We supply builders of packaging lines, who sell our equipment on as part of their lines.
They are asking for a driverless low-lift pallet truck to carry pallets between machines and store.

1. Carry 1000 kg with its centre 600 mm from the fork heels, at 1 m/s or more.
2. Enter 1200 x 1000 and 1100 x 1100 mm pallets without bottom boards. Their openings are 100 mm high, the outer blocks at least 760 mm apart and the centre block up to 250 mm wide.
3. Carry the pallet's feet over locating stops 90 mm high, which stand at the pallet's corners, and set it down within 15 mm of its place.
4. Stay within 900 mm width and 1.8 m length, pass doors 2.3 m high, and turn within a radius of 1.5 m.
5. Weigh no more than 450 kg, for our customers' goods lifts.
6. Work indoors on dry concrete, with ramps of 1 in 25 taken fully loaded.
7. Find its way by the building alone, without tape or reflectors, with loads reaching 1.7 m above the floor.
8. Share aisles with people, to ISO 3691-4.
9. Work six hours on a charge, at 15 pallets an hour carried 50 m with an empty return, then recharge unattended within 1.5 hours.
10. Take its orders over the line's wireless network.
11. Let the line builder's own fitters service it with hand tools, and let them move it when it has no power.
12. We need 300 a year. We are plate and sheet-metal fabricators with a small machine shop. There is no money for press tools, and two fitters with a hoist must be able to assemble a truck.

The designer's answer:

**Carrying a tonne on a 400 kg truck**

With every wheel under the body, a counterweight centred 250 mm behind the heels would need 1000 x 600 / 250 = 2400 kg. The limit is 450 kg, so each fork carries a load roller near its tip. The pallets have no bottom boards, so one roller per fork is enough.

The rollers stand 910 mm forward of the heels and the body's wheels 262 mm behind them. I put the truck's own centre 73 mm behind the heels. With the forks down, the body's wheels carry (9810 x 310 + 3924 x 983) / 1172 = 5.9 kN and the rollers 7.8 kN. Raised, the rollers swing 62 mm toward the heels and carry 8.3 kN. A load 100 mm off the middle adds up to 981 N m / 0.492 m = 2.0 kN to one roller, so I size each for 6.1 kN.

**Raising heels and tips together**

A cylinder in each fork loses. To push its roller down with the 25 kN worked out below, at 12 MPa, it would need a 52 mm bore, and there are only 50 mm under the fork's top plate. The two would also need keeping in step. One cylinder in the body lifts the fork carriage instead. Two pairs of links hold back a rocker on the carriage, which turns as it rises. Its cranks push a rod along each fork, and each rod swings a roller lever down.

The load rises level, so the cylinder carries the whole lifted weight at any height: about 1117 kg x 9.81 = 11.0 kN. On a 40 mm bore that is 8.7 MPa, and the pump gives 12 MPa. Its 45 ml/s raises the forks at 36 mm/s. An electric screw could do this too, but would need its own brake and overload protection. The pack has check and relief valves.

Forks down is the rod's worst place. The roller acts at 140 mm from the pivot and the rod at 33.6 mm, a ratio of 4.2, so 5.9 kN on a roller gives 25 kN in the rod. The 20 x 25 bar, 827 mm between pins, buckles at about 50 kN. The 20 mm crank pin sees about 270 MPa at its grease hole, before stress concentration, so it is 42CrMo4.

Each lever is one steel casting, because a fabricated one would have welds at the roots of its ears. I estimate 125 MPa there at rated load, still to be tested.

**Keeping the carriage upright**

The carriage tilts against the body with about 1.5 kN m by my estimate. Guide rollers 280 mm apart turn that into 5.4 kN on the upper pair. They run in two channels with milled tracks. Adjustable acetal plugs take side play. A square tube behind each fork carries the fork's moment to the roller plate.

**A drive wheel on one side**

A central drive wheel would need a castor on each side. One drive wheel and one twin-wheel castor, 480 mm apart, do the same work. They leave the middle free for the oil tank and the forward scanner. The price is an off-centre push, which the wheels' sideways grip must resist.

On the ramp the truck needs 1400 x 9.81 x (0.04 + 0.02) = 824 N, taking 2% rolling resistance. That is 74 N m at the 180 mm wheel. The motor's 4.8 N m through 22.6:1 at 90% gives over 97 N m. With the load centred, the tyre slips at about 3.1 kN x 0.5 x 0.09 m = 140 N m, which is 49 N m at a gearbox rated for 60. An off-centre load can add grip, and the motor's peak of 200 N m at the wheel would then put 71 N m there, above the rating. So the traction drive's peak is set down to 60 N m at the gearbox, which gives at most 60 x 48 / 17 = 169 N m at the wheel. The brake can put 8 x 8 = 64 N m on the gearbox, which must be checked against its emergency-stop rating.

A right-angle gearbox beside the wheel would reach 35 + 78 = 113 mm from the steering axis before any leg or bearing. I put it above the wheel and bring the drive down one leg through three spur gears, whose case reaches 90 mm. The unit then swings within 111 mm.

Turning the tyre on the spot takes about 0.5 x 3100 x 0.070 / 4 = 27 N m. The steering motor gives 0.64 x 133 x 0.9 = 77 N m. A crossed-roller ring rated at 76.8 kN carries the unit.

The castor's spring is wound in by 56 mm at 49 N/mm, or 2.75 kN, about half the body wheels' load. It gives only to a bump or an off-centre load. A soft spring would let the truck lean as it is loaded.

**Seeing past the load**

A lidar on the body would be blinded by the pallet, so a gantry holds it with its window from 1976 mm up. A dome sensor below it watches for raised obstacles, except behind a tall load.

Safety scanners look forward, to both sides and between the forks, and a distance sensor sits in each fork tip. Load and forks still hide part of the floor, so forks-first travel is held to 0.3 m/s. A pressure-sensitive bumper wraps the front of the body.

With 2.7 kN on the drive wheel and a grip of 0.5, a loaded truck brakes at 0.96 m/s² on the level. It stops from 1.2 m/s in 0.75 m, or 1.3 m down the ramp, plus reaction distance. The scanners see 3 m.

**Three hundred a year without press tools**

The chassis and carriage are welded, mostly from laser-cut plate, with channel for the rails. Body covers are 2 mm sheet, folded and rolled; the skirt is 6 mm. Weld distortion would spoil the steering gears, so the plate that carries ring and steering gearbox is loose. Both seats, 130 mm apart, are milled in one set-up, and the plate is dowelled to welded lugs.

Levers, rod heads and eye bolts are investment cast, then machined at bores, threads and the levers' side faces. Pins, rollers and gears are turned, and the gears hobbed. The polyurethane treads need only simple moulds.

**Power, leads and oil**

Each hour takes about 105 Wh for driving, 11 for lifting and 140 for controls and fans. Six hours need 1.54 kWh of the battery's 1.92. Contacts in the body's side charge at 40 A.

One hose feeds the cylinder. The carriage's two cables hang in a U that follows the lift. The drive motor's leads have loops for 90° of steering each way.

**Assembly and a dead truck**

The side covers go onto the bare chassis first. The carriage is lowered into its rails by hoist, and levers and rods go in from below. The drive unit and the sprung castor are built on the bench and raised into place. Gantry, electrics and the other covers follow.

Half a turn of a rod's eye bolt moves its roller 0.75 x 4.16 = 3.1 mm, which sets the fork tips. One leg of the wheel fork comes off sideways for a tyre change.

Without power, a knob lowers the load, a lever frees the drive brake and a threaded hole takes a towing eye.

**Check against the brief**

- Load: to be tested. The lever castings and carriage welds need a proof load. Their fatigue, and the crank pin's at its grease hole, must be worked out before release. Speed: met body first, 1.2 m/s; forks first it is 0.3 m/s.
- Pallets: met. Fork tops are at 88 mm (opening 100), 680 mm over both forks (760), 304 mm between (block 250).
- Stops: met if sag allows, feet at 108 mm over 90. Sag of forks and pallet must leave some of those 18 mm, and is still to be worked out. Placing within 15 mm: to be tested.
- Size: met, 780 x 1585 x 2035 mm (limits 900, 1800, 2300). Turning: met, 1348 mm over the bumper (1500).
- Mass: met, 400 kg (450).
- Ramp: drive torque met; grip to be tested. A crest takes up at most 12 mm of ground clearance, midway between the wheels, where the forks have 33. The levers, lowest at 15 mm, lose under 4.
- Navigation over 1.7 m loads: sight line met; navigation to be tested.
- ISO 3691-4: to be assessed on the finished truck.
- Six hours and 1.5-hour charge: met on paper with a new battery, to be tested. 32 Ah at 40 A takes 0.8 h. Losing a fifth of its capacity uses up the reserve, so the maker must state its life.
- 15 pallets an hour: driving takes 83 of each 240 s; pick-up and setting down are to be timed.
- Wireless orders: radio fitted, to be tested with the line's controls.
- Service and recovery: provided for, to be tried by fitters.
- Volume, tooling and labour: no press tools needed, but wax dies and moulds are to be priced; shop hours for 300 a year to be worked out; assembly time to be tested with two fitters and a hoist.

A weak spot I don't accept: pallets with bottom boards get pushed, not entered. A pushed pallet could crush someone behind it, and the depth camera has no safety outputs to prevent that. So the truck picks up only where fixed stops hold the pallet or a fence keeps people from behind it, in the store too. Whether every store can have these must be asked of the buyer. The line builder marks these places at set-up, and the controller refuses pick-up orders for any other. The controller has no safety outputs either, so the assessment to ISO 3691-4 must cover this limit.

Another stays open: the castor cannot drop into a hollow, so the truck rocks there. If the customers' floors, yet to be asked about, are too uneven, its suspension needs downward travel.

Weak spots I accept: open fans keep the truck indoors. Hoisted by its two top eyes, it hangs about 6° tips down.

design.py (build123d, millimetres) builds the pieces and their assembly, and ends with product, the parts list, where each made piece names the folder of its shop programs. Its other words: bodies: what moves as one, the first standing still; joins: how the copies of a body hold; joints: a tree, each at 0 in the pose drawn; stops: copies that meet at the end of a range; loops: pins that close a linkage; couples: gears, screws, belts and cables; rolls: how it runs on the floor; springs: their two ends; cables: drawn only; order: each copy with the way it comes from, and how far; show: about six seconds of the product at work; along: threaded on before the wire is fixed; carries: the load of its use; yearly: how many are made in a year; spec: the ratings, loads, sizes and flows of such a product; drives: what moves each axis; tools: tool points with their payload; unit: two parts of one bought reducer or screw. Part 1 of 6:

FILE: design.py
"""Autonomous low-lift pallet truck for open-bottom pallets, 1000 kg. The forks point to -y; y = 0 is the face of the heel plate."""

import math

from build123d import *


X, Y, Z = Vector(1, 0, 0), Vector(0, 1, 0), Vector(0, 0, 1)
SIDES = (-1, 1)  # left and right, seen from the fork tips
HANDS = list(zip(SIDES, ("left", "right")))


def polar(centre, radius, angle):
    return (centre[0] + radius * math.cos(math.radians(angle)), centre[1] + radius * math.sin(math.radians(angle)))


# Standard sizes
PITCH = {3: 0.5, 4: 0.7, 5: 0.8, 6: 1, 8: 1.25, 10: 1.5, 12: 1.75, 16: 2, 20: 2.5}
CLEAR = {3: 3.4, 4: 4.5, 5: 5.5, 6: 6.6, 8: 9, 10: 11, 12: 13.5}
CAP_HEAD = {4: 7, 5: 8.5, 6: 10, 8: 13, 10: 16, 12: 18}  # ISO 4762
COUNTERBORE = {5: 10, 6: 11, 8: 15, 10: 17.5, 12: 20}
CIRCLIP = {16: (15.2, 1, 3.7), 20: (19, 1.2, 4), 22: (21, 1.2, 4.2), 25: (23.9, 1.2, 4.4)}  # DIN 471: groove, thickness, lug
BORE_CLIP = (49.5, 1.75, 4.4, 6.4)  # DIN 472 for a 47 bore: groove, thickness, width, lug
KEYWAY = {16: (5, 5, 3, 2.3), 20: (6, 6, 3.5, 2.8), 22: (6, 6, 3.5, 2.8), 30: (8, 7, 4, 3.3)}  # DIN 6885: width, height, depth in shaft and hub
BUSH_OD = {16: 18, 20: 23, 25: 28, 40: 44}  # ISO 3547
BEARING = {6204: (20, 47, 14, 28.6), 6205: (25, 52, 15, 33.6)}  # bore, outside, width, inner ring's shoulder
PLAY = 0.04  # f7, off a pin that runs in a bush
TIGHT = 0.02  # N7, off the seat of an outer ring that turns
SNUG = 0.01  # k5, on a shaft under an inner ring
LEAD = 0.5  # lead-in chamfer
CLIP_GAP, WELD_GAP = 0.15, 0.6  # to the circlip groove, from a machined face and from a welded plate
PIN_END = 4  # a pin stands this far out of what it grips
WELD_LAND = 6.5  # beside a 5 mm fillet weld
PANEL_HOLE = 22.3  # IEC 60947-5-1 buttons and lamps
HEX_KEY, HEX_DEPTH, HEX_HOLE = 8, 8, (8.2, 10)  # ISO 2936 key; its socket is broached in a drilled hole

# Body covers
SHEET, SHEET_R = 2, 2
BODY_X, BODY_TOP = 360, 895
BODY_REAR, BODY_FRONT, CORNER_R = 84, 385, 125  # depth and front corners
RECESS_X = 218
SEAM_Y = 150  # side cover meets hood
SKIRT_Z = 25
SKIRT_T, SKIRT_SCREW_Z, SKIRT_LUG_Y, SKIRT_LUG = 6, (78, 104), 187, (20, 22)
SCAN_GAP, SCAN_SLOT_Y = (120, 144), 104  # the scanners look out between skirt and hood, and through the side covers' flanges
TOP_RAIL_Z = 843
COVER_STUDS = [(x, z) for x in (245, 335) for z in (175, 420, 660)]
COVER_SCREWS = [(310, 310), (310, 543)]
RATING, RATING_SIZE, RATING_RIVETS = (289, 240), (112, 64), (100, 54)
TOP_RAIL_FRONT = 183
ANTENNA_X, ANTENNA_Y, ANTENNA_H = 160, 112, 148
AERIAL_HOLES, AERIAL_GROMMET = [(s * ANTENNA_X, 864) for s in SIDES], (14, 10)  # in the fan panel and the electrical plate; an SMA plug passes
AERIAL_SAG = 826  # the aerials' leads hang below the top rail
RAIL_SCREWS = [(s * ANTENNA_X, 166) for s in SIDES]
LID_SCREWS = [(s * x, y) for s in SIDES for x, y in ((ANTENNA_X, 366), (311, 205))]
BUMPER_D, BUMPER_Z = 30, 37
BUMPER_FRONT, BUMPER_SIDE, BUMPER_LEAD = 170, 200, (-36, BUMPER_Z)  # screws along x and along y; lead
FAN_X, FAN_Z, FAN_HOLE, FAN_PITCH, FAN_T = 100, 543, 112, 105, 25
LAMP_Z, LAMP_D, LAMP_DEPTH = 562, 50, 26

# Chassis
FRAME_X, FRAME_REAR, FRAME_FRONT, FRAME_R = 356, BODY_REAR + SHEET, BODY_FRONT - SHEET, 121
BASE_Z, BASE_T, BASE_X = 45, 20, 112
BASE_TOP = BASE_Z + BASE_T
DECK_Z, DECK_T = 335, 20
DECK_TOP = DECK_Z + DECK_T
CROWN_T = 12
CROWN_Z = BODY_TOP - SHEET - CROWN_T
RAIL_W, RAIL_H, RAIL_WALL, RAIL_STOCK = 60, 38, 6, 8  # the track is milled in a channel with the thicker wall
RAIL_Y, RAIL_FRONT, RAIL_HOLE_X = FRAME_REAR + RAIL_W / 2, FRAME_REAR + RAIL_W, 199
WING_T, BULKHEAD_T, BULKHEAD_X, WALL_T, WALL_X = 20, 12, 184, 15, 60
WING_FRONT, BULKHEAD_FRONT = FRAME_REAR + WING_T, RAIL_FRONT + BULKHEAD_T
BULKHEAD_BEVEL = 8  # off its right front corner; the gear case swings past with 7 to spare
DRIVE_LUG, DRIVE_LUG_SCREW = (46, 66, 20), (28, 18)  # reach, width and thickness; its screws, from its root and from its middle
DRIVE_LUGS = [((WALL_X + WALL_T / 2, 345), 0), ((110, BULKHEAD_FRONT), 90), ((316, WING_FRONT), 90)]  # middle of each root, and the way it points
DRIVE_PLATE_GAP, DRIVE_DOWEL = 3, (10, 30)  # the drive plate touches nothing but its lugs
SKID = (20, 56)  # also the pads for a toe jack
LIFTING_HOLES, EYE_COLLAR = [(s * 242, 130) for s in SIDES], 30  # M12, for two DIN 580 eye bolts of 340 kg each; the truck hangs 6 degrees tips down
HOOD_SCREWS = [(s * x, z) for s in SIDES for x, z in ((WALL_X, 240), (180, DECK_Z + DECK_T / 2), (180, CROWN_Z + CROWN_T / 2))]
HOOD_SIDE_SCREW, HOOD_PAD = (178, DECK_Z + DECK_T / 2), 36  # as y, z; width of its pad on the deck's edge
SKIRT_X, SKIRT_FRONT, EAR_ROOT, WALL_NOTCH = BODY_X - SKIRT_T, BODY_FRONT - SKIRT_T, 290, 346
PANEL_SCREW_X, PANEL_SCREW_Z = 207, (385, 530)  # beside the track of the guide rollers
HARNESS_HOLE, WALL_HOLE, LOOP_HOLE = (-20, 205), (200, 290), (-55, 406)
BASE_HOLE, TOOLING_HOLE = (BUMPER_LEAD[0], 270), (340, 205)
SIDE_LEAD_HOLE, LOW_LEAD_HOLE = (262, 132), (40, 84)  # in the deck as x, y; in the bulkhead as x, z
RAIL_MARK = (208, 675)  # small hole in the left rail

# Forks
FORK_X, FORK_L, FORK_W, FORK_H, FORK_TOP, FORK_T, FORK_R = 246, 1170, 188, 55, 88, 5, 6
FORK_UNDER = FORK_TOP - FORK_T
NOSE_L, NOSE_X, NOSE_Z, NOSE_ROUND, SKID_L, SKID_SLOPE = 130, 39, 42, 4, 115, 6
NOSE_LINE = [(FORK_W / 2 - FORK_T, NOSE_L - FORK_L), (NOSE_X, FORK_T - FORK_L)]
TIP_WINDOW, TIP_DEPTH = (48, 35), 42
TIP_SCREWS = [(s * 12, 28 - FORK_L) for s in SIDES]
RIB_X, RIB_T, RIB_L, RIB_TIP_Z = 72, 12, 1000, 58
STRIP, STRIP_Z, STRIP_Y = (10, 4), 58, (-1030, -10)  # floor of the cable duct in each fork
LIFT = 120

# Heel and carriage
HEEL_X, HEEL_Z, HEEL_TOP, HEEL_T, HEEL_SHOULDER = 358, 42, 200, 15, ((358, 155), (280, 200))
HEEL_MARK = (340, 97)  # small hole above the right fork
CHEEK_X, CHEEK_T, CHEEK_TOP, CHEEK_BACK = 205.5, 15, 450, 80
NOTCH_Z = 124  # roller plates and torque tubes clear the rocker
TORQUE_TUBE, TORQUE_WALL, TORQUE_R = 60, 6, 9
CREASE, COVER_TILT, COVER_Z, COVER_X = (30, 442), 6, 210, 196
COVER_TOP = [(213, CHEEK_TOP), (213, 475), (155, 533)]
COVER_EAR_Z, HEAD_SCREW = 261, (183, 465)
CAMERA_Z, CAMERA_WINDOW, READER, READER_WINDOW = 260, (100, 42), (137, 320), (48, 78)
HEAD_T = 10
ROLLER_PLATE_X, ROLLER_PLATE_T = 172, 12
INNER_X, OUTER_X = ROLLER_PLATE_X - ROLLER_PLATE_T / 2, ROLLER_PLATE_X + ROLLER_PLATE_T / 2
GUIDE_Z, GUIDE_D, GUIDE_W, GUIDE_FLOAT = (105, 385), 47.4, 20, 0.4
STUD_D, STUD_COLLAR, STUD_WASHER, STUD_SEAT, STUD_THREAD = 34, 3, 1, 17, 22
STUD_JOURNAL = STUD_COLLAR + GUIDE_W + GUIDE_FLOAT
BLOCK_Z, BLOCK_D, BLOCK_PLAY, BLOCK_TIGHT = (160, 335), 28, 0.3, 0.08
CUP_END, CUP_BACK, CUP_FLOOR, CUP_RIM, CUP_PITCH = -30, 7, 14, 22, 1.5  # along a block's screw from the roller plate's outer face
STOP_Z, STOP, STOP_PIN, STOP_BORE = 575, (25, 47.4, 30), 10, 9.97  # the block is reamed 0.03 tight
STOP_LUG = (30, 30, 20)
SHIELD_Z, SHIELD_T, SHIELD_BACK, LUG_Z = 150, 10, 79, (66, 189)  # cell round the rocker shaft's end
SENSOR_Y, SENSOR_T, SENSOR_Z = 62, 5, (225, 440)
CAMERA_EAR, READER_EAR, JUNCTION, JUNCTION_EAR = 56, 50, (0, 385), 72
SCANNER_Y, SCANNER_D, SCANNER_H, SCANNER_HOOD, SCANNER_NOTCH = 39, 74, 19, (80, 72), (60, 68)
SCANNER_MARKS = [(s * 14, z) for s in SIDES for z in (29, 42)]  # screws in its hood
BRACKET_T, BRACKET_SCREWS, SCANNER_SCREW, SCANNER_SOCKET = 3, [(s * 46, 100) for s in SIDES], 20, 10
JUNCTION_HALF, SOCKET_OFF, PROX_L, PROX_GAP, PROX_SUNK = (58, 25), 14, 36, 2, 0.5
JUNCTION_SOCKETS = {"left tip": -48, "camera": 0, "pallet": 19, "right tip": 38, "reader": 50}
FORK_CABLE, LOOP_SLOT, LOOP_GAP, LOOP_Y, LOOP_FOOT = (163, 70), (-125, 392), 12, 108, 200
LOOP_OFF, LOOP_CLAMP, LOOP_CLAMP_H, LOOP_CABLE = 18, (-92, 412), 24, 6
FLAP_Y, FLAP_TILT, FLAP_PIVOT, FLAP_LUG_X, FLAP_LUG_T = -1, 8, (30, 195), 148.8, 5  # its back when upright
FLAP_EDGE, FLAP_EAR, FLAP_EYE = [(70, 56), (70, 90), (200, 90), (200, 105), (180, 199)], (58, 76, 50), (68, 58)  # when upright
FLAP_SPRING, FLAP_POCKET, PALLET_SWITCH = (0, 135), 10, (50, 160)
FLAP_SPRING_D, FLAP_WIRE, FLAP_COILS, FLAP_FREE = 10, 0.8, 6, 31  # a pallet pushes the flap home with 10 N
TRIP_Z, TRIP_RELIEF, TRIP_LEAD = 92, 8, 3  # the edge of the roller plate that the lift switches see, this far before each end
LANDING = 50  # below this lift a pallet hangs too low for a foot to get under it
LIFT_SWITCH_X, LIFT_SWITCH_Z = 2 - ROLLER_PLATE_X, [TRIP_Z + lift for lift in (TRIP_LEAD, LANDING, LIFT - TRIP_LEAD)]

# Cylinder and pump
CYLINDER_BORE = 40  # bore
CYLINDER_ROD = 25  # rod diameter
CYLINDER_CLOSED = 325  # from pin to pin, closed
CYLINDER_TUBE = 50  # tube's outside diameter
CYLINDER_PIN = 20  # pin diameter
CYLINDER_EYE = 40  # eye's outside diameter
CYLINDER_EYE_W = 25  # width of the eye, along the pin
CYLINDER_NECK = 24  # from a pin to the shoulder behind it
CYLINDER_BASE = 18  # thickness of the base
CYLINDER_PISTON = 32  # length of the piston
CYLINDER_GLAND = 65  # length of the gland that guides the rod
CYLINDER_PORT = 13.2  # G1/4, as on the pump
CYL_Y, CYL_Z, CYL_SPARE = 105, 160, 5
CYL_FRONT = CYLINDER_CLOSED - CYLINDER_NECK - 12
CYL_PORTS, CYL_PORT_X = (CYLINDER_NECK + CYLINDER_BASE + 4, CYL_FRONT - CYLINDER_GLAND), CYLINDER_TUBE / 2 + 10
YOKE_PIN_Z, CLEVIS_GAP, CLEVIS_T = CYL_Z + CYLINDER_CLOSED + CYL_SPARE, 26, 12
CLEVIS_Y = (CYL_Y - CLEVIS_GAP / 2 - CLEVIS_T, CYL_Y + CLEVIS_GAP / 2)
CYL_GRIP = CLEVIS_GAP + 2 * CLEVIS_T
HOSE_X, HOSE_Z, HOSE_D, HOSE_BEND, HOSE_NOTCH = 44, 390, 13, 75, (32, 402)  # DN6 to EN 857 1SC
HOSE_STUD, HOSE_GRIP, HOSE_END, ELBOW, FITTING_HEX = 12, 10, 44, 9, 7
PUMP_Y, PUMP_BLOCK, PUMP_FOOT, TANK_D = 300, (112, 96, 60), 8, 90
PUMP_MOTOR_L, PUMP_SOCKETS = 170, [(-22, 0), (18, 0)]  # power; valve and starter
PUMP_TOP = DECK_TOP + PUMP_BLOCK[2] + PUMP_MOTOR_L
PUMP_SCREWS = [(i * 35, j * 58) for i in SIDES for j in SIDES]

# Lift linkage, as (y, z) with the forks down; the lengths keep the forks level
ROCKER, ROCKER_D, SHAFT_D = (46, 93), 45, 25
ROCKER_BORE, BUSH_SEAT, HUB_R = 27, 22, ROCKER_D / 2 + WELD_LAND
ROLLER_D, ROLLER_W, ROLLER_CORE, SPACER_PIPE = 80, 104, 64, (26.9, 3.2)
CRANK_R, CRANK_ANGLE, ARM_R, ARM_ANGLE, LINK_L, LINK_ANGLE = 46, -69, 180, 19, 66, -78
LEVER_PIVOT, LEVER_L, EAR_R, LEVER_BEND = (-770, 36), 140, 34, 98
LEVER_RISE = math.degrees(math.asin((ROLLER_D / 2 - LEVER_PIVOT[1]) / LEVER_L))
LEVER_SWING = LEVER_RISE + math.degrees(math.asin((LEVER_PIVOT[1] + LIFT - ROLLER_D / 2) / LEVER_L))
EAR_ANGLE = 180 - LEVER_RISE - LEVER_BEND
CRANK_PIN, ARM_PIN = polar(ROCKER, CRANK_R, CRANK_ANGLE), polar(ROCKER, ARM_R, ARM_ANGLE)
LINK_FOOT, EAR_PIN, AXLE = polar(ARM_PIN, LINK_L, LINK_ANGLE), polar(LEVER_PIVOT, EAR_R, EAR_ANGLE), polar(LEVER_PIVOT, LEVER_L, 180 - LEVER_RISE)
ROD_L = math.dist(CRANK_PIN, EAR_PIN)
ROD_SLOPE = math.degrees(math.asin((EAR_PIN[1] - CRANK_PIN[1]) / ROD_L))
ARM_X, ARM_T, LINK_T, LINK_GAP = 92, 15, 8, 15.6
EYE_D, EYE_BUSH_L, ROD_BUSH_L, GREASE_WAY = 34, 15, 20, 2
EYE_W, ROD_HEAD_W = 2 * EYE_BUSH_L + GREASE_WAY, 2 * ROD_BUSH_L + GREASE_WAY
HEAD_NIPPLE = 155  # the way the rod head's grease nipple looks: up through the fork's top
GREASE_TAP, GREASE_BORE, GREASE_PORT = 8, 5, 3  # in the crank pin: depth of the nipple's thread, bore along it, cross hole
CRANK_T, CRANK_GAP, EAR_T, EAR_GAP = 12, EYE_W + 1, 15, ROD_HEAD_W + 1
LINK_GRIP, CRANK_GRIP, EAR_GRIP = LINK_GAP + 2 * LINK_T, CRANK_GAP + 2 * CRANK_T, EAR_GAP + 2 * EAR_T
ROCKER_L = 2 * (FORK_X + CRANK_GRIP / 2 + WELD_LAND + 1)
LUG_T, END_X, END_T = 15, 346, 12
LUG_X, SHAFT_GRIP = ROCKER_L / 2 + 2 + LUG_T / 2, 2 * END_X + END_T
EYE_L, EYE_NECK, EYE_THREAD, EYE_PITCH, SLEEVE_FROM, SLEEVE_L = 100, (22, 40), 52, 1.5, 65, 50
ROD_T, ROD_H, ROD_HEAD_L, ROD_NECK_W = 20, 25, 75, 32
LEVER_W, LEVER_T, LEVER_BOSS_R, LEVER_WAIST_R, LEVER_BORE = 128, 10, 19, 15, 21
LEVER_BELLY, LEVER_HUB, LEVER_ROOT = (45, 22), 36, (18, 95)  # place and radius of the arms' deepest part; depth of the hub; the arms' thickness there, and where they reach their own
LEVER_AXLE, EAR_FLANK, EAR_ROOT_R, WAIST_FILLET = polar((0, 0), LEVER_L, 90 + LEVER_BEND), 35, 4, 2  # with the ears upright; their front flank leans so many degrees
PIVOT_GRIP = 2 * RIB_X + RIB_T
TREAD_KEYS, TREAD_KEY = (-20, 0, 20), (3, 1.5)  # grooves in the hubs that the treads fill: places; width and depth

# Grease nipple, DIN 71412 A
GREASE_NIPPLE_D = 6  # thread, major diameter
GREASE_NIPPLE_DEEP = 5.5  # length of the thread
GREASE_NIPPLE_AF = 7  # hexagon, across flats
GREASE_NIPPLE_BODY = 3  # height of the hexagon
GREASE_NIPPLE_ANGLE = 0  # the head's lean from the thread's axis
GREASE_NIPPLE_Z = 3  # height at which the head's axis leaves the thread's
GREASE_NIPPLE_OUT = 0  # along the head's axis to its foot
GREASE_NIPPLE_HEAD = 6.5  # diameter of the head's bead, which the coupler grips

# Steered drive, set to one side behind the right load roller
DRIVE = (232, 262)
WHEEL_D, WHEEL_W, WHEEL_CORE, HUB_W = 180, 70, 164, 46
WHEEL_Z = WHEEL_D / 2
MODULE, BACKLASH, GEAR_W, PINION_W = 2.5, 0.15, 20, 22
WHEEL_TEETH, IDLER_TEETH, PINION_TEETH, TRACTION_RATIO = 48, 27, 17, 8
RING_TEETH, STEER_TEETH, STEER_RATIO = 80, 24, 40
IDLER_UP = MODULE * (WHEEL_TEETH + IDLER_TEETH) / 2  # above the wheel's axis
PINION_UP = IDLER_UP + MODULE * (IDLER_TEETH + PINION_TEETH) / 2
STEER = (DRIVE[0] - MODULE * (RING_TEETH + STEER_TEETH) / 2, DRIVE[1])
LEG_X, LEG_T, LEG_HALF, CASE_HALF, CASE_T, CASE_WALL = 40, 20, 72, 68, 30, 3
GEAR_X, IDLER_LIP, IDLER_HUB = LEG_X + LEG_T + 2, 3, (58, 23)
GEARBOX_Z, PINION_X = WHEEL_Z + PINION_UP, GEAR_X - (PINION_W - GEAR_W) / 2
GEAR_SEAT = (LEG_X + BEARING[6205][2] + 1, GEAR_X + GEAR_W)
WHEEL_KEY, GEAR_KEY = (30, 0, 40), (22, sum(GEAR_SEAT) / 2, 25)  # shaft, middle and length; the gear has two keys, opposed
TRACTION_SHAFT, STEER_SHAFT, PINION_KEY = 20, 16, 20
SLEW_BORE, SLEW_OD, SLEW_T, SLEW_RACE, SLEW_SEAT = 90, 210, 25, 144, 2
SLEW_Z, SLEW_REGISTER = DECK_Z + SLEW_SEAT - SLEW_T, SLEW_OD + 0.2
RING_Z = SLEW_Z - 3 - GEAR_W
LEG_TOP = RING_Z - WHEEL_Z
INNER_BOLTS = [polar((0, 0), 56, 22.5 + 45 * k) for k in range(8)]
OUTER_BOLTS = [polar((0, 0), 93.5, 22.5 + 45 * k) for k in range(8)]
LEG_BOLT, LEG_DOWEL, WHEEL_FLOAT = 60, 36, 0.3
BRACE_Y, BRACE_T, BRACE_FOOT, BRACE_SCREWS, BRACE_DOWEL = 58, 20, 85, (98, 158), 128  # heights above the wheel's axis
CASE_BEVEL = 3
CASE_BOLTS = [(-56, -55), (56, -55), (-52, 68), (52, 68), (0, 186)]
CASE_ROOMS = [(0, 65), (IDLER_UP, 40), (PINION_UP, 28)]  # height and radius of the room for each gear
CASE_EDGE = [(CASE_HALF, -CASE_HALF, 16), (CASE_HALF, 70, 30), (26, LEG_TOP - 3, 14)]
GEARBOX_BOLTS = [(i * 29, j * 29) for i in SIDES for j in SIDES]
NECK_D, NECK_TOP, NECK_BOLTS = 78, 345, [polar((0, 0), 31, 90 * k) for k in range(4)]
ADAPTER_H, ADAPTER_RECESS, VANE_T, MOTOR_PILOT = 25, 4, 5, 85
VANE_Z = NECK_TOP + ADAPTER_H
MOTOR_Z = VANE_Z + VANE_T
MOTOR_BOLTS = [polar((0, 0), 65, 45 + 90 * k) for k in range(4)]
MOTOR_L, BRAKE_D, BRAKE_L, ENCODER_L = 130, 102, 42, 24
RELEASE_Z, RELEASE_L, RELEASE_SWING = 28, 95, 12  # the brake's hand lever: pivot above the brake's foot, reach, degrees
STEER_PILOT, STEER_BOX_H, STEER_MOTOR_L = 40, 85, 90
STEER_SHOULDER, STEER_BOX_TOP = RING_Z + (GEAR_W + PINION_W) / 2, DECK_TOP + STEER_BOX_H
TRACTION_INPUT_Z, STEER_INPUT_Z = MOTOR_Z - 13, STEER_BOX_TOP - 4
MOTOR_SOCKETS = [(-15, 0), (0, -15), (15, 0), (0, 15)]  # power, encoder to the drive, encoder to the safety relay, brake
STEER_BOLTS = [(i * 18, j * 45) for i in SIDES for j in SIDES]
STEER_MOTOR_BOLTS = [(i * 25, j * 25) for i in SIDES for j in SIDES]
STEER_STOPS, STEER_STOP_BORE = [polar(DRIVE, 88, s * 135) for s in SIDES], 11.97  # reamed 0.03 tight
STEER_SWITCHES = [(polar(DRIVE, 103, at), turn) for at, turn in ((0, -90), (-95.5, 0), (95.5, 180))]  # place, and the way its lead leaves
SWITCH_EAR = 16

# Sprung castor behind the left load roller
CASTOR, CASTOR_H, CASTOR_D, CASTOR_TRAIL = (-248, DRIVE[1]), 145, 100, 35
CASTOR_BOLTS = [(i * 30, j * 38) for i in SIDES for j in SIDES]
CARRIER_T, CASTOR_RISE, WELD_SINK = 12, 15, 4  # the pillar ends short of the carrier's far face, for the weld
PILLAR_D, PILLAR_SPIGOT, PILLAR_TOP, PILLAR_BUSH = 40, 36, 338, 30
FLANGE_T, FLANGE_SCREWS = 12, [(i * 50, j * 64) for i in SIDES for j in SIDES]
SPRING_D, SPRING_WIRE, SPRING_COILS, SPRING_FREE = 82, 11, 8.5, 222  # 2.75 kN level, the castor's share of the loaded truck; 3.5 kN fully risen
SPRING_Z, FLANGE_Z = CASTOR_H + CARRIER_T, DECK_Z - FLANGE_T
SLEEVE_D, SLEEVE_BORE, SLEEVE_Z, SLEEVE_TOP = 56, 42, SPRING_Z + CASTOR_RISE, DECK_Z + 7
DROP_X, DROP_L, DROP_HOLE, PILLAR_WASHER = 72, 160, 15, 6
HANGER_D, HANGER_Z, HANGER_THREAD = 22, 218, 24  # a drop bolt stays in its hanger for 81 of travel; the spring is slack after 56
CASTOR_AXLE = (-CASTOR_TRAIL, CASTOR_D / 2 - CASTOR_H)

# Gantry
POST_X, POST, POST_R, POST_TOPS = 311, (20, 60, 3), 4, {-1: 1879, 1: 1895}
FOOT_T, FOOT_X, FOOT_Z, CAP_T = 8, (268, 346), (700, 860), 3
FOOT_BOLTS = [(x, z) for x in (283, 336) for z in (720, 840)]
POST_REAR = WING_FRONT + FOOT_T
POST_Y = POST_REAR + POST[1] / 2
BEAM_TOP, BEAM_H, BEAM_WALL, BEAM_R, WAY_D = 1895, 100, 4, 6, 24
BEAM_Z, BEAM_END = BEAM_TOP - BEAM_H / 2, POST_X - POST[0] / 2
BEAM_COVER = (592, 48, 5)
HAND_HOLES, HAND_HOLE, BEAM_SCREWS = (-245, 0, 245), 40, (-282, -94, 94, 282)  # under the cover
LIDAR_LEAD, LIDAR_GROMMET, DOME_GROMMET = (POST_Y + 6, 16), (20, 15), (16, 12)  # as y, z; an M12 and an M8 plug pass
BOX_X, BOX_Z, BOX_T, BOX_R, BOX_LID, BOX_FLOOR, LEDGE_T = 91, 1798, 3, 7, 4, 5, 6
LIDAR_Y = POST_REAR / 2
BOX_SCREWS = [(s * 75, y) for s in SIDES for y in (30, 90)]
STAND, STAND_SCREW, SEAT_W, SEAT_T, LIDAR_SCREW = (12, 70, 16), 24, 98, 8, 32
LIDAR_Z = BEAM_TOP + STAND[2] + SEAT_T
GUARD_W, GUARD_H, GUARD_D, GUARD_R, GUARD_GAP = 182, 78, 6, 20, 10
DOME_BLOCK, DOME_SCREW, SOCKET_H, STEM_D, DOME_TOP = (58, 23), 21, 42, 26, 1686
SOCKET_TOP, SOCKET_FLANGE, SOCKET_D, SOCKET_FLOOR = BOX_Z - DOME_BLOCK[1], 7, 48, 12
SET_SCREW_Z = 1748
HOLDER, HOLDER_Z, HOLDER_SCREWS = (32, 76, 102), 960, (985, 1035)

# Console in the hood's front
CONSOLE, CONSOLE_Z, CONSOLE_Y = (430, 170), 790, 355
HANGER_X, HANGER_T, CONSOLE_SCREW = 105, 8, 48
SCREEN, SCREEN_HOLE, SCREEN_SCREWS = (190, 116), (166, 92), [(i * 89, j * 52) for i in SIDES for j in SIDES]
STOP_X, BUTTON_X, UPPER_ROW, LOWER_ROW = 182, 134, 45, -38
STOP_DEPTH, BUTTON_DEPTH, KEY_DEPTH, KEY_BEZEL, SCREEN_SOCKET = 42, 32, 45, 9, (-34, -26, 31)
KEY_AT, ISOLATOR_AT = (STOP_X, LOWER_ROW), (-165, LOWER_ROW)
ISOLATOR_FLANGE, ISOLATOR_D, ISOLATOR_DEPTH, ISOLATOR_POLE, ISOLATOR_SCREWS = (64, 6), 46, 46, 12, [(i * 26, j * 26) for i in SIDES for j in SIDES]

# Battery, scanners and electrical plate
BATTERY, BATTERY_SIZE, TIE_Y, TIE_X, TIE_L, CLAMP_T = (-202, 260), (236, 152, 280), 290, (-331, -73), 320, 6
BATTERY_SOCKETS = {"plus": (-43, 60), "minus": (111, 60), "data": (80, 60), "charge": (-88, -10)}
BATTERY_TOP = DECK_TOP + SHEET + BATTERY_SIZE[2]
CHARGER, CHARGER_EAR, CHARGER_H = (-342, 200), 39, 90
FRONT_SCANNER_Y, FRONT_SCANNER_SIZE, FRONT_SCANNER_SCREWS = 337, (80, 45), [(s * 25, 0) for s in SIDES]  # wholly inside the skirt
FRONT_SCANNER_SOCKETS = [(-2, -40, 22), (18, -40, 22)]  # stop outputs; Ethernet
SIDE_SCANNER_AT, SIDE_SCANNER_SIZE, SIDE_SCANNER_SCREWS = (323, 142), (60, 40), [(0, s * 18) for s in SIDES]
SPACER_L, PLATE_T, PLATE_X, PLATE_Z, PLATE_SCREW_Z = 20, 4, 272, (620, 878), (632, 865)
PLATE_Y = RAIL_FRONT + SHEET + SPACER_L
PLATE_FACE = PLATE_Y + PLATE_T
EAR, SOCKET_L = 7, 8  # a unit's screws lie this far beyond its case; height of its sockets
RELAY_PITCH, RELAY_SOCKETS = 17, [  # from the top row down
    ("network", "supply", "left", "left scanner", "right", "reset"),
    ("precharge", "coil", "carriage", "front scanner", "low scanner", "right scanner"),
    ("lowered", "landing", "raised", "bumper", "right limit", "left limit"),
    ("board", "steering", "steering encoder", "traction", "traction encoder", "home"),
]
UNITS = {  # centre x, z; width, height, depth; sockets as x, z from the centre
    "Precharge unit": (-245, 702, 46, 70, 34, {"in": (0, 24), "out": (0, -24), "coil": (-14, 0)}),
    "Main fuse": (-200, 702, 26, 70, 34, {"in": (0, -24), "out": (0, 24), "control": (0, 8), "precharge": (0, -8)}),
    "Contactor": (-156, 702, 48, 70, 56, {"in": (0, -24), "out": (0, 24), "coil": (14, 0), "precharge": (-14, 0)}),
    "Bus block": (-102, 702, 44, 70, 40, {"plus": (-11, -24), "minus": (11, -24), "traction": (-11, 0), "pump": (11, 0), "return": (-11, 24), "steering": (11, 24)}),
    "Steering drive": (112, 702, 64, 70, 56, {"supply": (-20, -22), "motor": (0, -22), "encoder": (20, -22), "bus": (-20, 22), "stop": (0, 22), "logic": (-20, 0)}),
    "Traction drive": (210, 702, 116, 70, 62, {"supply": (-40, -22), "motor": (0, -22), "encoder": (30, -22), "bus": (-40, 22), "stop": (30, 22), "logic": (-10, 22)}),
    "Converter": (-240, 818, 60, 72, 48, {"plus": (-18, -22), "key": (0, -22), "minus": (18, -22), "steering": (-18, 0), "traction": (0, 0), "safety": (18, 0), "board": (-18, 22), "switch": (0, 22), "controller": (18, 22)}),
    "Controller": (-108, 818, 168, 72, 54, {"supply": (-66, 0), "battery": (-22, 0), "board": (22, 0), "network": (66, 0), "screen": (22, 22), "steering": (22, -22), "traction": (66, -22)}),
    "Ethernet switch": (30, 818, 96, 72, 40, {"carriage": (-33, -18), "dome": (-11, -18), "scanner": (11, -18), "lidar": (33, -18), "supply": (-33, 18), "controller": (-11, 18), "safety": (11, 18), "radio": (33, 18)}),
    "Radio": (120, 818, 72, 72, 32, {"network": (-20, -18), "left": (-20, 20), "right": (20, 20)}),
    "Safety relay": (216, 818, 108, 72, 62, {name: (RELAY_PITCH * (k - 2.5), RELAY_PITCH * (1.5 - j)) for j, row in enumerate(RELAY_SOCKETS) for k, name in enumerate(row)}),
}
BOARD, BOARD_SIZE, BOARD_T, BOARD_HOLES, STANDOFF_L = (0, 704), (146, 96), 1.6, [(x, s * y) for x, y in ((-68, 43), (0, 30), (68, 43)) for s in SIDES], 10
BOARD_PLUGS = {  # centre of each keyed header, in the board's own x and y
    "supply": (52, 40), "controller": (34, 40), "signal": (1, 40), "sounder": (-14, 40), "safety": (-32, 40), "brake": (-52, 40),
    "left fan": (52, -40), "lamp": (0, -40), "pump": (-17, -40), "right fan": (-34, -40),
}


# ---------------------------------------------------------------- features used by many pieces


def along(way, *point):
    """A place whose z points along way; its x points up if way is level."""
    return Plane(point, x_dir=X if abs(way.Z) > 0.9 else (Z - way * way.Z), z_dir=way).location


def mirrored(half):
    """A whole outline from its right half."""
    return [*half, *((-p[0], *p[1:]) for p in reversed(half))]


def outline(points, mode=Mode.ADD):
    """A polygon in the open sketch. A third number rounds that corner, or chamfers it if negative."""
    corners, spots = [], [Vector(*p[:2]) for p in points]
    for k, p in enumerate(points):
        here, size = spots[k], p[2] if len(p) > 2 else 0
        back, on = (spots[k - 1] - here).normalized(), (spots[(k + 1) % len(spots)] - here).normalized()
        half = math.radians(back.get_angle(on)) / 2
        run = size / math.tan(half) if size > 0 else -size
        crest = here + (back + on).normalized() * (size / math.sin(half) - size) if size > 0 else None
        corners.append((here + back * run, crest, here + on * run))
    edges = []
    for (start, crest, end), after in zip(corners, corners[1:] + corners[:1]):
        if crest is not None:
            edges.append(Edge.make_three_point_arc(start, crest, end))
        for a, b in ([(start, end)] if crest is None else []) + [(end, after[0])]:
            if (b - a).length > 1e-6:
                edges.append(Edge.make_line(a, b))
    add(Face(Wire(edges)), mode=mode)


def window(u0, u1, v0, v1, r=0, mode=Mode.SUBTRACT):
    outline([(u0, v0, r), (u1, v0, r), (u1, v1, r), (u0, v1, r)], mode)


def centred(centre, size, r=0, mode=Mode.SUBTRACT):
    window(centre[0] - size[0] / 2, centre[0] + size[0] / 2, centre[1] - size[1] / 2, centre[1] + size[1] / 2, r, mode)


def circles(d, points, mode=Mode.SUBTRACT):
    with Locations(*points):
        Circle(d / 2, mode=mode)


def lever_shape(a, ra, b, rb, mode=Mode.ADD):
    """Two bosses and the web that is tangent to both."""
    heading, spread = math.degrees(math.atan2(b[1] - a[1], b[0] - a[0])), math.degrees(math.acos((ra - rb) / math.dist(a, b)))
    p = [polar(c, r, heading + turn) for c, r, turn in ((a, ra, spread), (a, ra, 180), (a, ra, -spread), (b, rb, -spread), (b, rb, 0), (b, rb, spread))]
    add(Face(Wire([Edge.make_three_point_arc(*p[:3]), Edge.make_line(p[2], p[3]), Edge.make_three_point_arc(*p[3:]), Edge.make_line(p[5], p[0])])), mode=mode)


def folded(points, t, r):
    """The section of a bent sheet: points follow one face, the metal lies to their left, r is the inside radius."""
    spots = [Vector(*p) for p in points]
    ways = [(b - a).normalized() for a, b in zip(spots, spots[1:])]
    near, far = [], []
    for p, before, after in zip(spots, ways[:1] + ways, ways + ways[-1:]):
        turn, shift = before.cross(after).Z, Z.cross(before + after) * (t / (1 + before.dot(after)))
        radii = (0, 0) if abs(turn) < 1e-9 else (r + t, r) if turn > 0 else (r, r + t)
        near.append((p.X, p.Y, radii[0]))
        far.append((p.X + shift.X, p.Y + shift.Y, radii[1]))
    outline(near + far[::-1])


def block(x0, x1, y0, y1, z0, z1, r=0, about=Axis.Z, mode=Mode.ADD):
    solid = Solid.make_box(x1 - x0, y1 - y0, z1 - z0, Plane((x0, y0, z0)))
    add(solid.fillet(r, solid.edges().filter_by(about)) if r else solid, mode=mode)


def pegs(d, way, points, length, mode=Mode.ADD):
    add([along(way, *p) * Solid.make_cylinder(d / 2, length) for p in points], mode=mode)


def prism(flats, way, point, length, mode=Mode.ADD):
    corners = [polar((0, 0), flats / math.sqrt(3), 60 * k) for k in range(6)]
    add(along(way, *point) * Solid.extrude(Face(Wire.make_polygon(corners)), Z * length), mode=mode)


def cut_holes(section, way, points):
    tool = Solid.revolve(Face(Wire.make_polygon([(r, 0, z) for r, z in section])), 360, Axis.Z)
    add([along(way, *p) * tool for p in points], mode=Mode.SUBTRACT)


def drill(d, way, points, depth, mouth=0, counterbore=None, blind=False):
    """Holes from points along way. mouth: diameter of a 90 degree countersink; counterbore: diameter and depth."""
    r = d / 2
    entry = [(mouth / 2, 0), (r, mouth / 2 - r)] if mouth else [(r, 0)]
    if counterbore:
        entry = [(counterbore[0] / 2, 0), (counterbore[0] / 2, counterbore[1]), (r, counterbore[1])]
    cut_holes([(0, 0), *entry, (r, depth), (0, depth + blind * r / math.tan(math.radians(59)))], way, points)


def ream(d, way, points, depth):
    drill(d, way, points, depth, mouth=d + 2 * LEAD)


def blind_tap(d, way, points, depth):
    """A thread of that depth in a core hole three pitches deeper."""
    core, floor = (d - PITCH[d]) / 2, depth + 3 * PITCH[d]
    cut_holes([(0, 0), (d / 2, 0), (d / 2, depth), (core, depth), (core, floor), (0, floor + core / math.tan(math.radians(59)))], way, points)


def sunk(d, way, points, depth):
    drill(CLEAR[d], way, points, depth, mouth=2.24 * d)  # for ISO 10642


def recessed(d, way, points, depth):
    drill(CLEAR[d], way, points, depth, counterbore=(COUNTERBORE[d], d + 0.5))  # for ISO 4762


def clip_groove(d, z, way=1, gap=CLIP_GAP):
    """Points of a shaft's half section at a circlip groove beyond the face at z, rising in z."""
    floor, t, _ = CIRCLIP[round(d)]
    a, b = sorted((z + way * gap, z + way * (gap + t + 0.1)))
    return [(d / 2, a), (floor / 2, a), (floor / 2, b), (d / 2, b)]


def hex_socket(z):
    """In the lower end of a stud along z."""
    drill(HEX_HOLE[0], Z, [(0, 0, z)], HEX_HOLE[1], blind=True)
    prism(HEX_KEY, Z, (0, 0, z), HEX_DEPTH, Mode.SUBTRACT)


def tread_seat(core, width):
    """Points of a hub's rim with its grooves, falling in z."""
    r, (wide, deep) = core / 2, TREAD_KEY
    grooves = [p for z in TREAD_KEYS[::-1] for p in ((r, z + wide / 2), (r - deep, z + wide / 2), (r - deep, z - wide / 2), (r, z - wide / 2))]
    return [(r, width / 2), *grooves, (r, -width / 2)]


def key_seat(d, z, length, side=1):
    """A closed keyway on the +x or -x side of a shaft along z."""
    width, _, depth, _ = KEYWAY[d]
    add(Solid.extrude(Face(Wire(slot_edges(width, length))), Z * (depth + 1)).moved(along(side * X, side * (d / 2 - depth), 0, z)), mode=Mode.SUBTRACT)


def slot_edges(width, length):
    a, r = (length - width) / 2, width / 2
    return [Edge.make_line((-a, -r), (a, -r)), Edge.make_three_point_arc((a, -r), (a + r, 0), (a, r)), Edge.make_line((a, r), (-a, r)), Edge.make_three_point_arc((-a, r), (-a - r, 0), (-a, -r))]


def hub_keyway(d, z0, z1, side=1):
    width, _, _, depth = KEYWAY[d]
    block(*sorted((0, side * (d / 2 + depth))), -width / 2, width / 2, z0, z1, mode=Mode.SUBTRACT)


def tip_radius(teeth):
    return MODULE * (teeth / 2 + 1)


def cut_teeth(teeth, z0, z1):
    """Involute gaps, 20 degrees, with a tooth on +x."""
    pitch_r, pressure = MODULE * teeth / 2, math.radians(20)
    base_r, root_r, top_r = pitch_r * math.cos(pressure), pitch_r - 1.25 * MODULE, tip_radius(teeth) + 0.2

    def flank(r, side):
        roll = math.acos(min(base_r / r, 1))
        half_tooth = (math.pi * MODULE / 2 - BACKLASH) / (2 * pitch_r) + math.tan(pressure) - pressure - math.tan(roll) + roll
        return polar((0, 0), r, side * (180 / teeth - math.degrees(half_tooth)))

    low_r = max(base_r, root_r)
    edges = [Edge.make_line(flank(r, -1), flank(r, 1)) for r in (root_r, top_r + 1)]
    for side in SIDES:
        edges += [Edge.make_three_point_arc(*(flank(r, side) for r in (low_r, pitch_r, top_r))), Edge.make_line(flank(top_r, side), flank(top_r + 1, side))]
        if low_r > root_r:
            edges.append(Edge.make_line(flank(root_r, side), flank(low_r, side)))
    gap = Solid.extrude(Face(Wire.combine(edges)[0]), Z * (z1 - z0))
    add([Location((0, 0, z0), (0, 0, (k + 0.5) * 360 / teeth)) * gap for k in range(teeth)], mode=Mode.SUBTRACT)


def shifted(points, by):
    return [(by[0] + p[0], by[1] + p[1]) for p in points]


def round_x(angle):
    """The direction square to x at that angle from y."""
    return Vector(0, *polar((0, 0), 1, angle))


def at_z(points, z):
    return [(x, y, z) for x, y in points]


def at_y(points, y):
    return [(x, y, z) for x, z in points]


def at_x(points, x):
    return [(x, y, z) for y, z in points]


# ---------------------------------------------------------------- chassis weldment


def make_base_plate():
    """Its nose and an ear on each side back the skirt; the ears carry the side scanners."""
    inner, front = SKIRT_X - SKIRT_LUG[0] - 2, SKIRT_LUG_Y + SKIRT_LUG[1] / 2
    ear = [(FRAME_X, SEAM_Y - 2), (SKIRT_X, SEAM_Y), (SKIRT_X, front), (inner, front), (inner, RAIL_FRONT + inner - EAR_ROOT, 6), (EAR_ROOT, RAIL_FRONT, 6)]
    with BuildPart() as base:
        with BuildSketch():
            outline(mirrored([(32, CLEVIS_Y[0] - 2), (32, FRAME_REAR), (FRAME_X, FRAME_REAR), *ear, (BULKHEAD_X + 10, RAIL_FRONT), (BULKHEAD_X - 14, BULKHEAD_FRONT + 4), (BASE_X, BULKHEAD_FRONT + 4, 10), (BASE_X, SKIRT_FRONT, 10)]))
            circles(24, [BASE_HOLE])
        extrude(amount=BASE_T)
        drill(CLEAR[6], Z, at_z(front_scanner_screws(), 0), BASE_T)
        drill(CLEAR[5], Z, at_z(side_scanner_screws(), 0), BASE_T)
        blind_tap(5, -Z, at_z(BRACKET_SCREWS, BASE_T), 11)
    return base.part


def front_scanner_screws():
    return shifted(FRONT_SCANNER_SCREWS, (0, FRONT_SCANNER_Y))


def side_scanner_screws():
    return [(s * x, y) for s in SIDES for x, y in shifted(SIDE_SCANNER_SCREWS, SIDE_SCANNER_AT)]


def make_skirt_lug():
    """Stands on an ear of the base plate; the skirt lies against it at x = 0."""
    thick, wide = SKIRT_LUG
    with BuildPart() as lug:
        with BuildSketch(Plane.YZ):
            window(-wide / 2, wide / 2, BASE_TOP, SCAN_GAP[0], mode=Mode.ADD)
        extrude(amount=-thick)
        blind_tap(6, -X, [(0, 0, z) for z in SKIRT_SCREW_Z], 13)
    return lug.part


def make_skid():
    with BuildPart() as skid:
        with BuildSketch():
            Rectangle(*SKID)
        extrude(amount=BASE_Z - SKIRT_Z)
    return skid.part


def make_rail(side):
    """Guide channel, its back at x = 0, open toward the middle of the truck."""
    hole_x = RAIL_HOLE_X - RECESS_X
    with BuildPart() as rail:
        with BuildSketch(Plane.XY.offset(BASE_TOP)):
            window(-RAIL_H, 0, -RAIL_W / 2, RAIL_W / 2, mode=Mode.ADD)
            window(-RAIL_H, -RAIL_WALL, RAIL_WALL - RAIL_W / 2, RAIL_W / 2 - RAIL_WALL)
        extrude(amount=CROWN_Z - BASE_TOP)
        for s in SIDES:
            ream(STOP_PIN, -s * Y, [(hole_x, s * RAIL_W / 2, STOP_Z)], RAIL_WALL)
        drill(5, -Y, [(PANEL_SCREW_X - RECESS_X, RAIL_W / 2, z) for z in PANEL_SCREW_Z], RAIL_WALL)
        drill(6, -Y, [(hole_x, RAIL_W / 2, z) for z in PLATE_SCREW_Z], RAIL_WALL)
        if side < 0:
            drill(4, Y, [(RAIL_MARK[0] - RECESS_X, -RAIL_W / 2, RAIL_MARK[1])], RAIL_WALL)
            mirror(about=Plane.YZ, mode=Mode.REPLACE)
    return rail.part


def make_left_rail():
    return make_rail(-1)


def make_right_rail():
    return make_rail(1)


def rating_rivets():
    return [(RATING[0] + i * RATING_RIVETS[0] / 2, RATING[1] + j * RATING_RIVETS[1] / 2) for i in SIDES for j in SIDES]


def make_wing():
    with BuildPart() as wing:
        with BuildSketch(Plane.XZ):
            window(RECESS_X, FRAME_X, BASE_TOP, CROWN_Z, mode=Mode.ADD)
        extrude(amount=WING_T / 2, both=True)
        drill(7, Y, at_y(COVER_STUDS + rating_rivets(), -WING_T / 2), WING_T)
        drill(8, Y, at_y(FOOT_BOLTS, -WING_T / 2), WING_T)
        blind_tap(4, Y, at_y(COVER_SCREWS, -WING_T / 2), 11)
    return wing.part

def make_bulkhead():
    with BuildPart() as bulkhead:
        with BuildSketch(Plane.XZ):
            window(-BULKHEAD_X, BULKHEAD_X, BASE_TOP, DECK_Z, mode=Mode.ADD)
            for s in SIDES:
                centred((s * ARM_X, 156), (ARM_T + 9, 124), 6)
            circles(18, [LOW_LEAD_HOLE])
        extrude(amount=-BULKHEAD_T)
        chamfer(bulkhead.edges().filter_by(Axis.Z).group_by(Axis.X)[-1].sort_by(Axis.Y)[-1], BULKHEAD_BEVEL)
        drill(12, Y, [(LIFT_SWITCH_X, 0, z) for z in LIFT_SWITCH_Z], BULKHEAD_T)  # M12 x 1
    return bulkhead.part


def make_wall():
    """Backs the skirt below and the hood above; the front scanner looks through the notch between them."""
    low, high = SCAN_GAP
    with BuildPart() as wall:
        with BuildSketch(Plane.YZ):
            outline([(BULKHEAD_FRONT, BASE_TOP), (SKIRT_FRONT, BASE_TOP), (SKIRT_FRONT, low), (WALL_NOTCH, low, 8), (WALL_NOTCH, high, 8), (FRAME_FRONT, high), (FRAME_FRONT, DECK_Z), (BULKHEAD_FRONT, DECK_Z)])
            window(190, 248, BASE_Z, 178, 15)  # for pliers at the link pins
            circles(40, [WALL_HOLE])
        extrude(amount=WALL_T / 2, both=True)
        blind_tap(5, -Y, [(0, FRAME_FRONT, HOOD_SCREWS[0][1])], 12)
        blind_tap(6, -Y, [(0, SKIRT_FRONT, z) for z in SKIRT_SCREW_Z], 13)
    return wall.part


def switch_screws():
    return [polar(at, -SWITCH_EAR, turn) for at, turn in STEER_SWITCHES]


def charger_screws():
    return [(CHARGER[0], CHARGER[1] + s * CHARGER_EAR) for s in SIDES]


def drop_bolts():
    return [(CASTOR[0] + s * DROP_X, CASTOR[1]) for s in SIDES]


def deck_outline(side, rear):
    """The deck or the drive plate; rear: its corners from the front of the seam between them to its outer edge."""
    y, half, hood = HOOD_SIDE_SCREW[0], HOOD_PAD / 2, BODY_X - SHEET
    edge = [(FRAME_X, y - half - 2), (hood, y - half), (hood, y + half), (FRAME_X, y + half + 2), (FRAME_X, FRAME_FRONT, FRAME_R)]
    outline([*rear, *((side * x, *rest) for x, *rest in edge)][::side])
    circles(20, [(side * SIDE_LEAD_HOLE[0], SIDE_LEAD_HOLE[1])])


def hood_side_tap(side):
    blind_tap(5, -side * X, [(side * (BODY_X - SHEET), HOOD_SIDE_SCREW[0], DECK_T / 2)], 11)


def make_deck():
    with BuildPart() as deck:
        with BuildSketch():
            deck_outline(-1, [(WALL_X, FRAME_FRONT), (WALL_X, RAIL_FRONT), (-RECESS_X, RAIL_FRONT), (-RECESS_X, WING_FRONT), (-FRAME_X, WING_FRONT)])
            circles(TANK_D + 4, [(0, PUMP_Y)])
            circles(44, [HARNESS_HOLE])
            circles(SLEEVE_D + 2 * WELD_LAND + 1, [CASTOR])
        extrude(amount=DECK_T)
        drill(10, -Z, at_z(shifted(FLANGE_SCREWS, CASTOR), DECK_T), DECK_T)
        blind_tap(12, -Y, [(0, FRAME_FRONT, DECK_T / 2)], 22)  # for a towing eye, with the hood off
        drill(8, -Z, at_z(shifted(PUMP_SCREWS, (0, PUMP_Y)) + [(x, TIE_Y) for x in TIE_X], DECK_T), DECK_T)
        drill(6, -Z, at_z(charger_screws(), DECK_T), DECK_T)
        blind_tap(5, -Y, [(HOOD_SCREWS[1][0], FRAME_FRONT, DECK_T / 2)], 12)
        hood_side_tap(-1)
    return deck.part


def on_drive_lugs(across):
    """A point on each lug's row of holes."""
    return [polar(polar(root, DRIVE_LUG_SCREW[0], turn), across, turn + 90) for root, turn in DRIVE_LUGS]


def drive_plate_screws():
    return [p for s in SIDES for p in on_drive_lugs(s * DRIVE_LUG_SCREW[1])]


def drive_plate_dowels():
    return on_drive_lugs(0)[::2]


def make_drive_lug():
    """Its root is x = 0, its top z = 0. All three are clamped to one flat jig plate while they are welded."""
    reach, wide, t = DRIVE_LUG
    with BuildPart() as lug:
        with BuildSketch():
            outline([(0, -wide / 2), (reach, -wide / 2, 15), (reach, wide / 2, 15), (0, wide / 2)])
        extrude(amount=-t)
        drill(12, -Z, [(DRIVE_LUG_SCREW[0], s * DRIVE_LUG_SCREW[1], 0) for s in SIDES], t)
        ream(DRIVE_DOWEL[0], -Z, [(DRIVE_LUG_SCREW[0], 0, 0)], t)
    return lug.part


def make_drive_plate():
    """Screwed and dowelled on three lugs, so that the ring's seat and the gearbox's pilot are cut in the loose plate and no weld warps them."""
    gap, bevel = DRIVE_PLATE_GAP, BULKHEAD_FRONT - RAIL_FRONT
    left, rail, wing = WALL_X + WALL_T / 2 + gap, RECESS_X + gap, WING_FRONT + WELD_LAND + 1.5
    rear = [(left, FRAME_FRONT, 3), (left, BULKHEAD_FRONT + gap, 3), (BULKHEAD_X - 4, BULKHEAD_FRONT + gap, 6), (BULKHEAD_X - 4 + bevel, RAIL_FRONT + gap, 6), (rail, RAIL_FRONT + gap, 3), (rail, wing, 6), (FRAME_X, wing, 3)]
    with BuildPart() as plate:
        with BuildSketch():
            deck_outline(1, rear)
            circles(SLEW_RACE + 8, [DRIVE])
        extrude(amount=DECK_T)
        drill(SLEW_REGISTER, Z, [(*DRIVE, 0)], SLEW_SEAT)
        drill(STEER_PILOT, Z, [(*STEER, 0)], DECK_T)
        drill(CLEAR[8], -Z, at_z(shifted(OUTER_BOLTS, DRIVE), DECK_T), DECK_T)
        drill(CLEAR[12], -Z, at_z(drive_plate_screws(), DECK_T), DECK_T)
        ream(DRIVE_DOWEL[0], Z, at_z(drive_plate_dowels(), 0), DECK_T)
        ream(STEER_STOP_BORE, -Z, at_z(STEER_STOPS, DECK_T), DECK_T)
        drill(6, -Z, at_z([*shifted(STEER_BOLTS, STEER), TOOLING_HOLE], DECK_T), DECK_T)
        blind_tap(4, -Z, at_z(switch_screws(), DECK_T), 10)
        blind_tap(5, -Y, [(HOOD_SCREWS[4][0], FRAME_FRONT, DECK_T / 2)], 12)
        hood_side_tap(1)
    return plate.part


def make_crown():
    with BuildPart() as crown:
        with BuildSketch():
            outline(mirrored([(RECESS_X, RAIL_FRONT), (RECESS_X, FRAME_REAR), (FRAME_X, FRAME_REAR), (FRAME_X, FRAME_FRONT, FRAME_R)]))
            outline(mirrored([(290, 186, 15), (290, 344, 70)]), Mode.SUBTRACT)
            for s in SIDES:  # the gantry's feet pass here
                window(s * (FOOT_X[0] - 2), s * (FOOT_X[1] + 1), WING_FRONT, POST_REAR + POST[1] + 4)
        extrude(amount=CROWN_T)
        drill(5, -Z, at_z(RAIL_SCREWS + LID_SCREWS, CROWN_T), CROWN_T)
        drill(12, -Z, at_z(LIFTING_HOLES, CROWN_T), CROWN_T)
        blind_tap(5, -Y, [(x, FRAME_FRONT, CROWN_T / 2) for x, z in HOOD_SCREWS[2::3]], 12)
    return crown.part


def make_console_hanger():
    with BuildPart() as hanger:
        with BuildSketch(Plane.XZ):
            window(-9, 9, CONSOLE_Z - CONSOLE_SCREW - 10, CROWN_Z, mode=Mode.ADD)
        extrude(amount=HANGER_T)
        drill(5, -Y, [(0, 0, CONSOLE_Z + s * CONSOLE_SCREW) for s in SIDES], HANGER_T)
    return hanger.part


def make_cylinder_foot():
    with BuildPart() as foot:
        with BuildSketch(Plane.XZ):
            outline(mirrored([(28, BASE_TOP - CYL_Z), (22, 22, 18)]))
        extrude(amount=-CLEVIS_T)
        ream(20, Y, [(0, 0, 0)], CLEVIS_T)
    return foot.part


def make_link_lug():
    with BuildPart() as lug:
        with BuildSketch(Plane.YZ):
            outline(mirrored([(40, BASE_TOP - LINK_FOOT[1]), (40, BASE_TOP - LINK_FOOT[1] + 8), (14, 23, 14)]))
        extrude(amount=ARM_T / 2, both=True)
        ream(BUSH_OD[20], X, [(-ARM_T / 2, 0, 0)], ARM_T)
    return lug.part


def make_lift_stop():
    """Fills the rail, on a dowel through both flanges; the carriage's stop lug meets it, steel on steel."""
    with BuildPart() as stop:
        Box(*STOP)
        ream(STOP_BORE, Y, [(0, -STOP[1] / 2, 0)], STOP[1])
    return stop.part


# ---------------------------------------------------------------- fork carriage weldment


def make_fork():
    low = FORK_TOP - FORK_H
    with BuildPart() as fork:
        with BuildSketch(Plane.XZ):
            folded([(FORK_W / 2, low), (FORK_W / 2, FORK_TOP), (-FORK_W / 2, FORK_TOP), (-FORK_W / 2, low)], FORK_T, FORK_R)
        extrude(amount=FORK_L - NOSE_L)
        with BuildSketch(Plane.XY.offset(FORK_UNDER)):  # openings over roller and rod eye
            centred((0, AXLE[0]), (ROLLER_W + 12, ROLLER_D + 30), 12, Mode.ADD)
            centred((0, LEVER_PIVOT[0] + 14), (EAR_GRIP + 15, 132), 12, Mode.ADD)
        extrude(amount=FORK_T, mode=Mode.SUBTRACT)
        with BuildSketch(Plane.YZ):  # the pivot pin and its clips pass here
            centred((LEVER_PIVOT[0], LEVER_PIVOT[1] - 10), (30, 50), 15, Mode.ADD)
        extrude(amount=FORK_W / 2, both=True, mode=Mode.SUBTRACT)
    return fork.part


def make_nose_strap(rounded=True):
    root, tip = (Vector(*p) for p in NOSE_LINE)
    low, leg = FORK_TOP - FORK_H, (tip - root).length
    with BuildPart() as strap:
        with BuildSketch(Plane.XY.offset(NOSE_Z)):
            folded(mirrored(NOSE_LINE), FORK_T, FORK_R)
        extrude(amount=FORK_TOP - NOSE_Z)
        if rounded:
            fillet(strap.edges().group_by(Axis.Z)[-1].sort_by(Axis.Y)[0], NOSE_ROUND)
        for s in SIDES:  # each leg deepens toward the fork
            way = Vector(s * (tip.X - root.X), tip.Y - root.Y).normalized()
            with BuildSketch(Plane((s * root.X, root.Y, 0), x_dir=way, z_dir=way.cross(Z))):
                outline([(0, NOSE_Z), (0, low), (leg - 25, NOSE_Z)])
            extrude(amount=-s * FORK_T)
        with BuildSketch(Plane.XZ.offset(FORK_L)):
            centred((0, FORK_UNDER - TIP_WINDOW[1] / 2), TIP_WINDOW, 2, Mode.ADD)
        extrude(amount=-FORK_T, mode=Mode.SUBTRACT)
    return strap.part


def make_nose_top():
    with BuildPart() as top:
        with BuildSketch():
            outline(mirrored([NOSE_LINE[0], (*NOSE_LINE[1], FORK_R)]))
        extrude(amount=FORK_T)
        sunk(4, -Z, at_z(TIP_SCREWS, FORK_T), FORK_T)
    return top.part


def make_nose_skid():
    """Entry ramp under the nose; its origin is the top of its leading edge."""
    spread = (NOSE_LINE[0][0] - NOSE_X) / (NOSE_LINE[0][1] - NOSE_LINE[1][1]) * math.cos(math.radians(SKID_SLOPE))
    with BuildPart() as skid:
        with BuildSketch():
            outline(mirrored([(NOSE_X, 0, FORK_R), (NOSE_X + spread * SKID_L, SKID_L)]))
        extrude(amount=-FORK_T)
    return skid.part


def make_fork_rib():
    y, z = LEVER_PIVOT
    with BuildPart() as rib:
        with BuildSketch(Plane.YZ):
            outline([(0, FORK_UNDER), (-RIB_L, FORK_UNDER), (-RIB_L, RIB_TIP_Z), (y - 80, RIB_TIP_Z, 30), (y - 25, z - 18, 20), (y + 30, z - 18, 30), (y + 130, HEEL_Z, 60), (0, HEEL_Z)])
        extrude(amount=RIB_T / 2, both=True)
        ream(20, X, [(-RIB_T / 2, y, z)], RIB_T)
    return rib.part


def make_cable_strip():
    """Welded to the inner rib, it closes the slot between rib and fork wall to a duct for the tip sensor's lead."""
    with BuildPart() as strip:
        block(-STRIP[0] / 2, STRIP[0] / 2, *STRIP_Y, 0, STRIP[1])
    return strip.part


def make_heel_plate():
    with BuildPart() as heel:
        with BuildSketch(Plane.XZ):
            outline(mirrored([(HEEL_X, HEEL_Z, 8), (*HEEL_SHOULDER[0], 15), (*HEEL_SHOULDER[1], 15)]))
            window(-SCANNER_NOTCH[0], SCANNER_NOTCH[0], 0, SCANNER_NOTCH[1], 4)
            for s in SIDES:
                centred((s * FORK_X, HEEL_Z), (CRANK_GRIP + 8, 80), 5)  # push rod and cranks
                centred((s * FLAP_LUG_X, HEEL_TOP), (16, 44), 5)  # flap lug
                centred((s * (FORK_CABLE[0] - 1), FORK_CABLE[1]), (16, 24), 6)  # fork cable
        extrude(amount=-HEEL_T)
        drill(FLAP_SPRING_D + 1, Y, at_y([FLAP_SPRING], 0), FLAP_POCKET - 0.3, blind=True)  # the spring seats on the drill's cone
        drill(12, Y, at_y([PALLET_SWITCH], 0), HEEL_T)  # M12 x 1
        drill(8, Y, at_y([HEEL_MARK], 0), 8, blind=True)
    return heel.part


def make_torque_tube():
    """Lies along the heel plate and takes the fork's moment from the shaft lug to the roller plate."""
    with BuildPart() as tube:
        with BuildSketch(Plane.YZ):
            RectangleRounded(TORQUE_TUBE, TORQUE_TUBE, TORQUE_R)
            RectangleRounded(TORQUE_TUBE - 2 * TORQUE_WALL, TORQUE_TUBE - 2 * TORQUE_WALL, TORQUE_R - TORQUE_WALL, mode=Mode.SUBTRACT)
        extrude(amount=(LUG_X - LUG_T / 2 - OUTER_X) / 2, both=True)
        drill(5, Z, [(0, 0, -TORQUE_TUBE / 2)], TORQUE_WALL)  # vent
    return tube.part
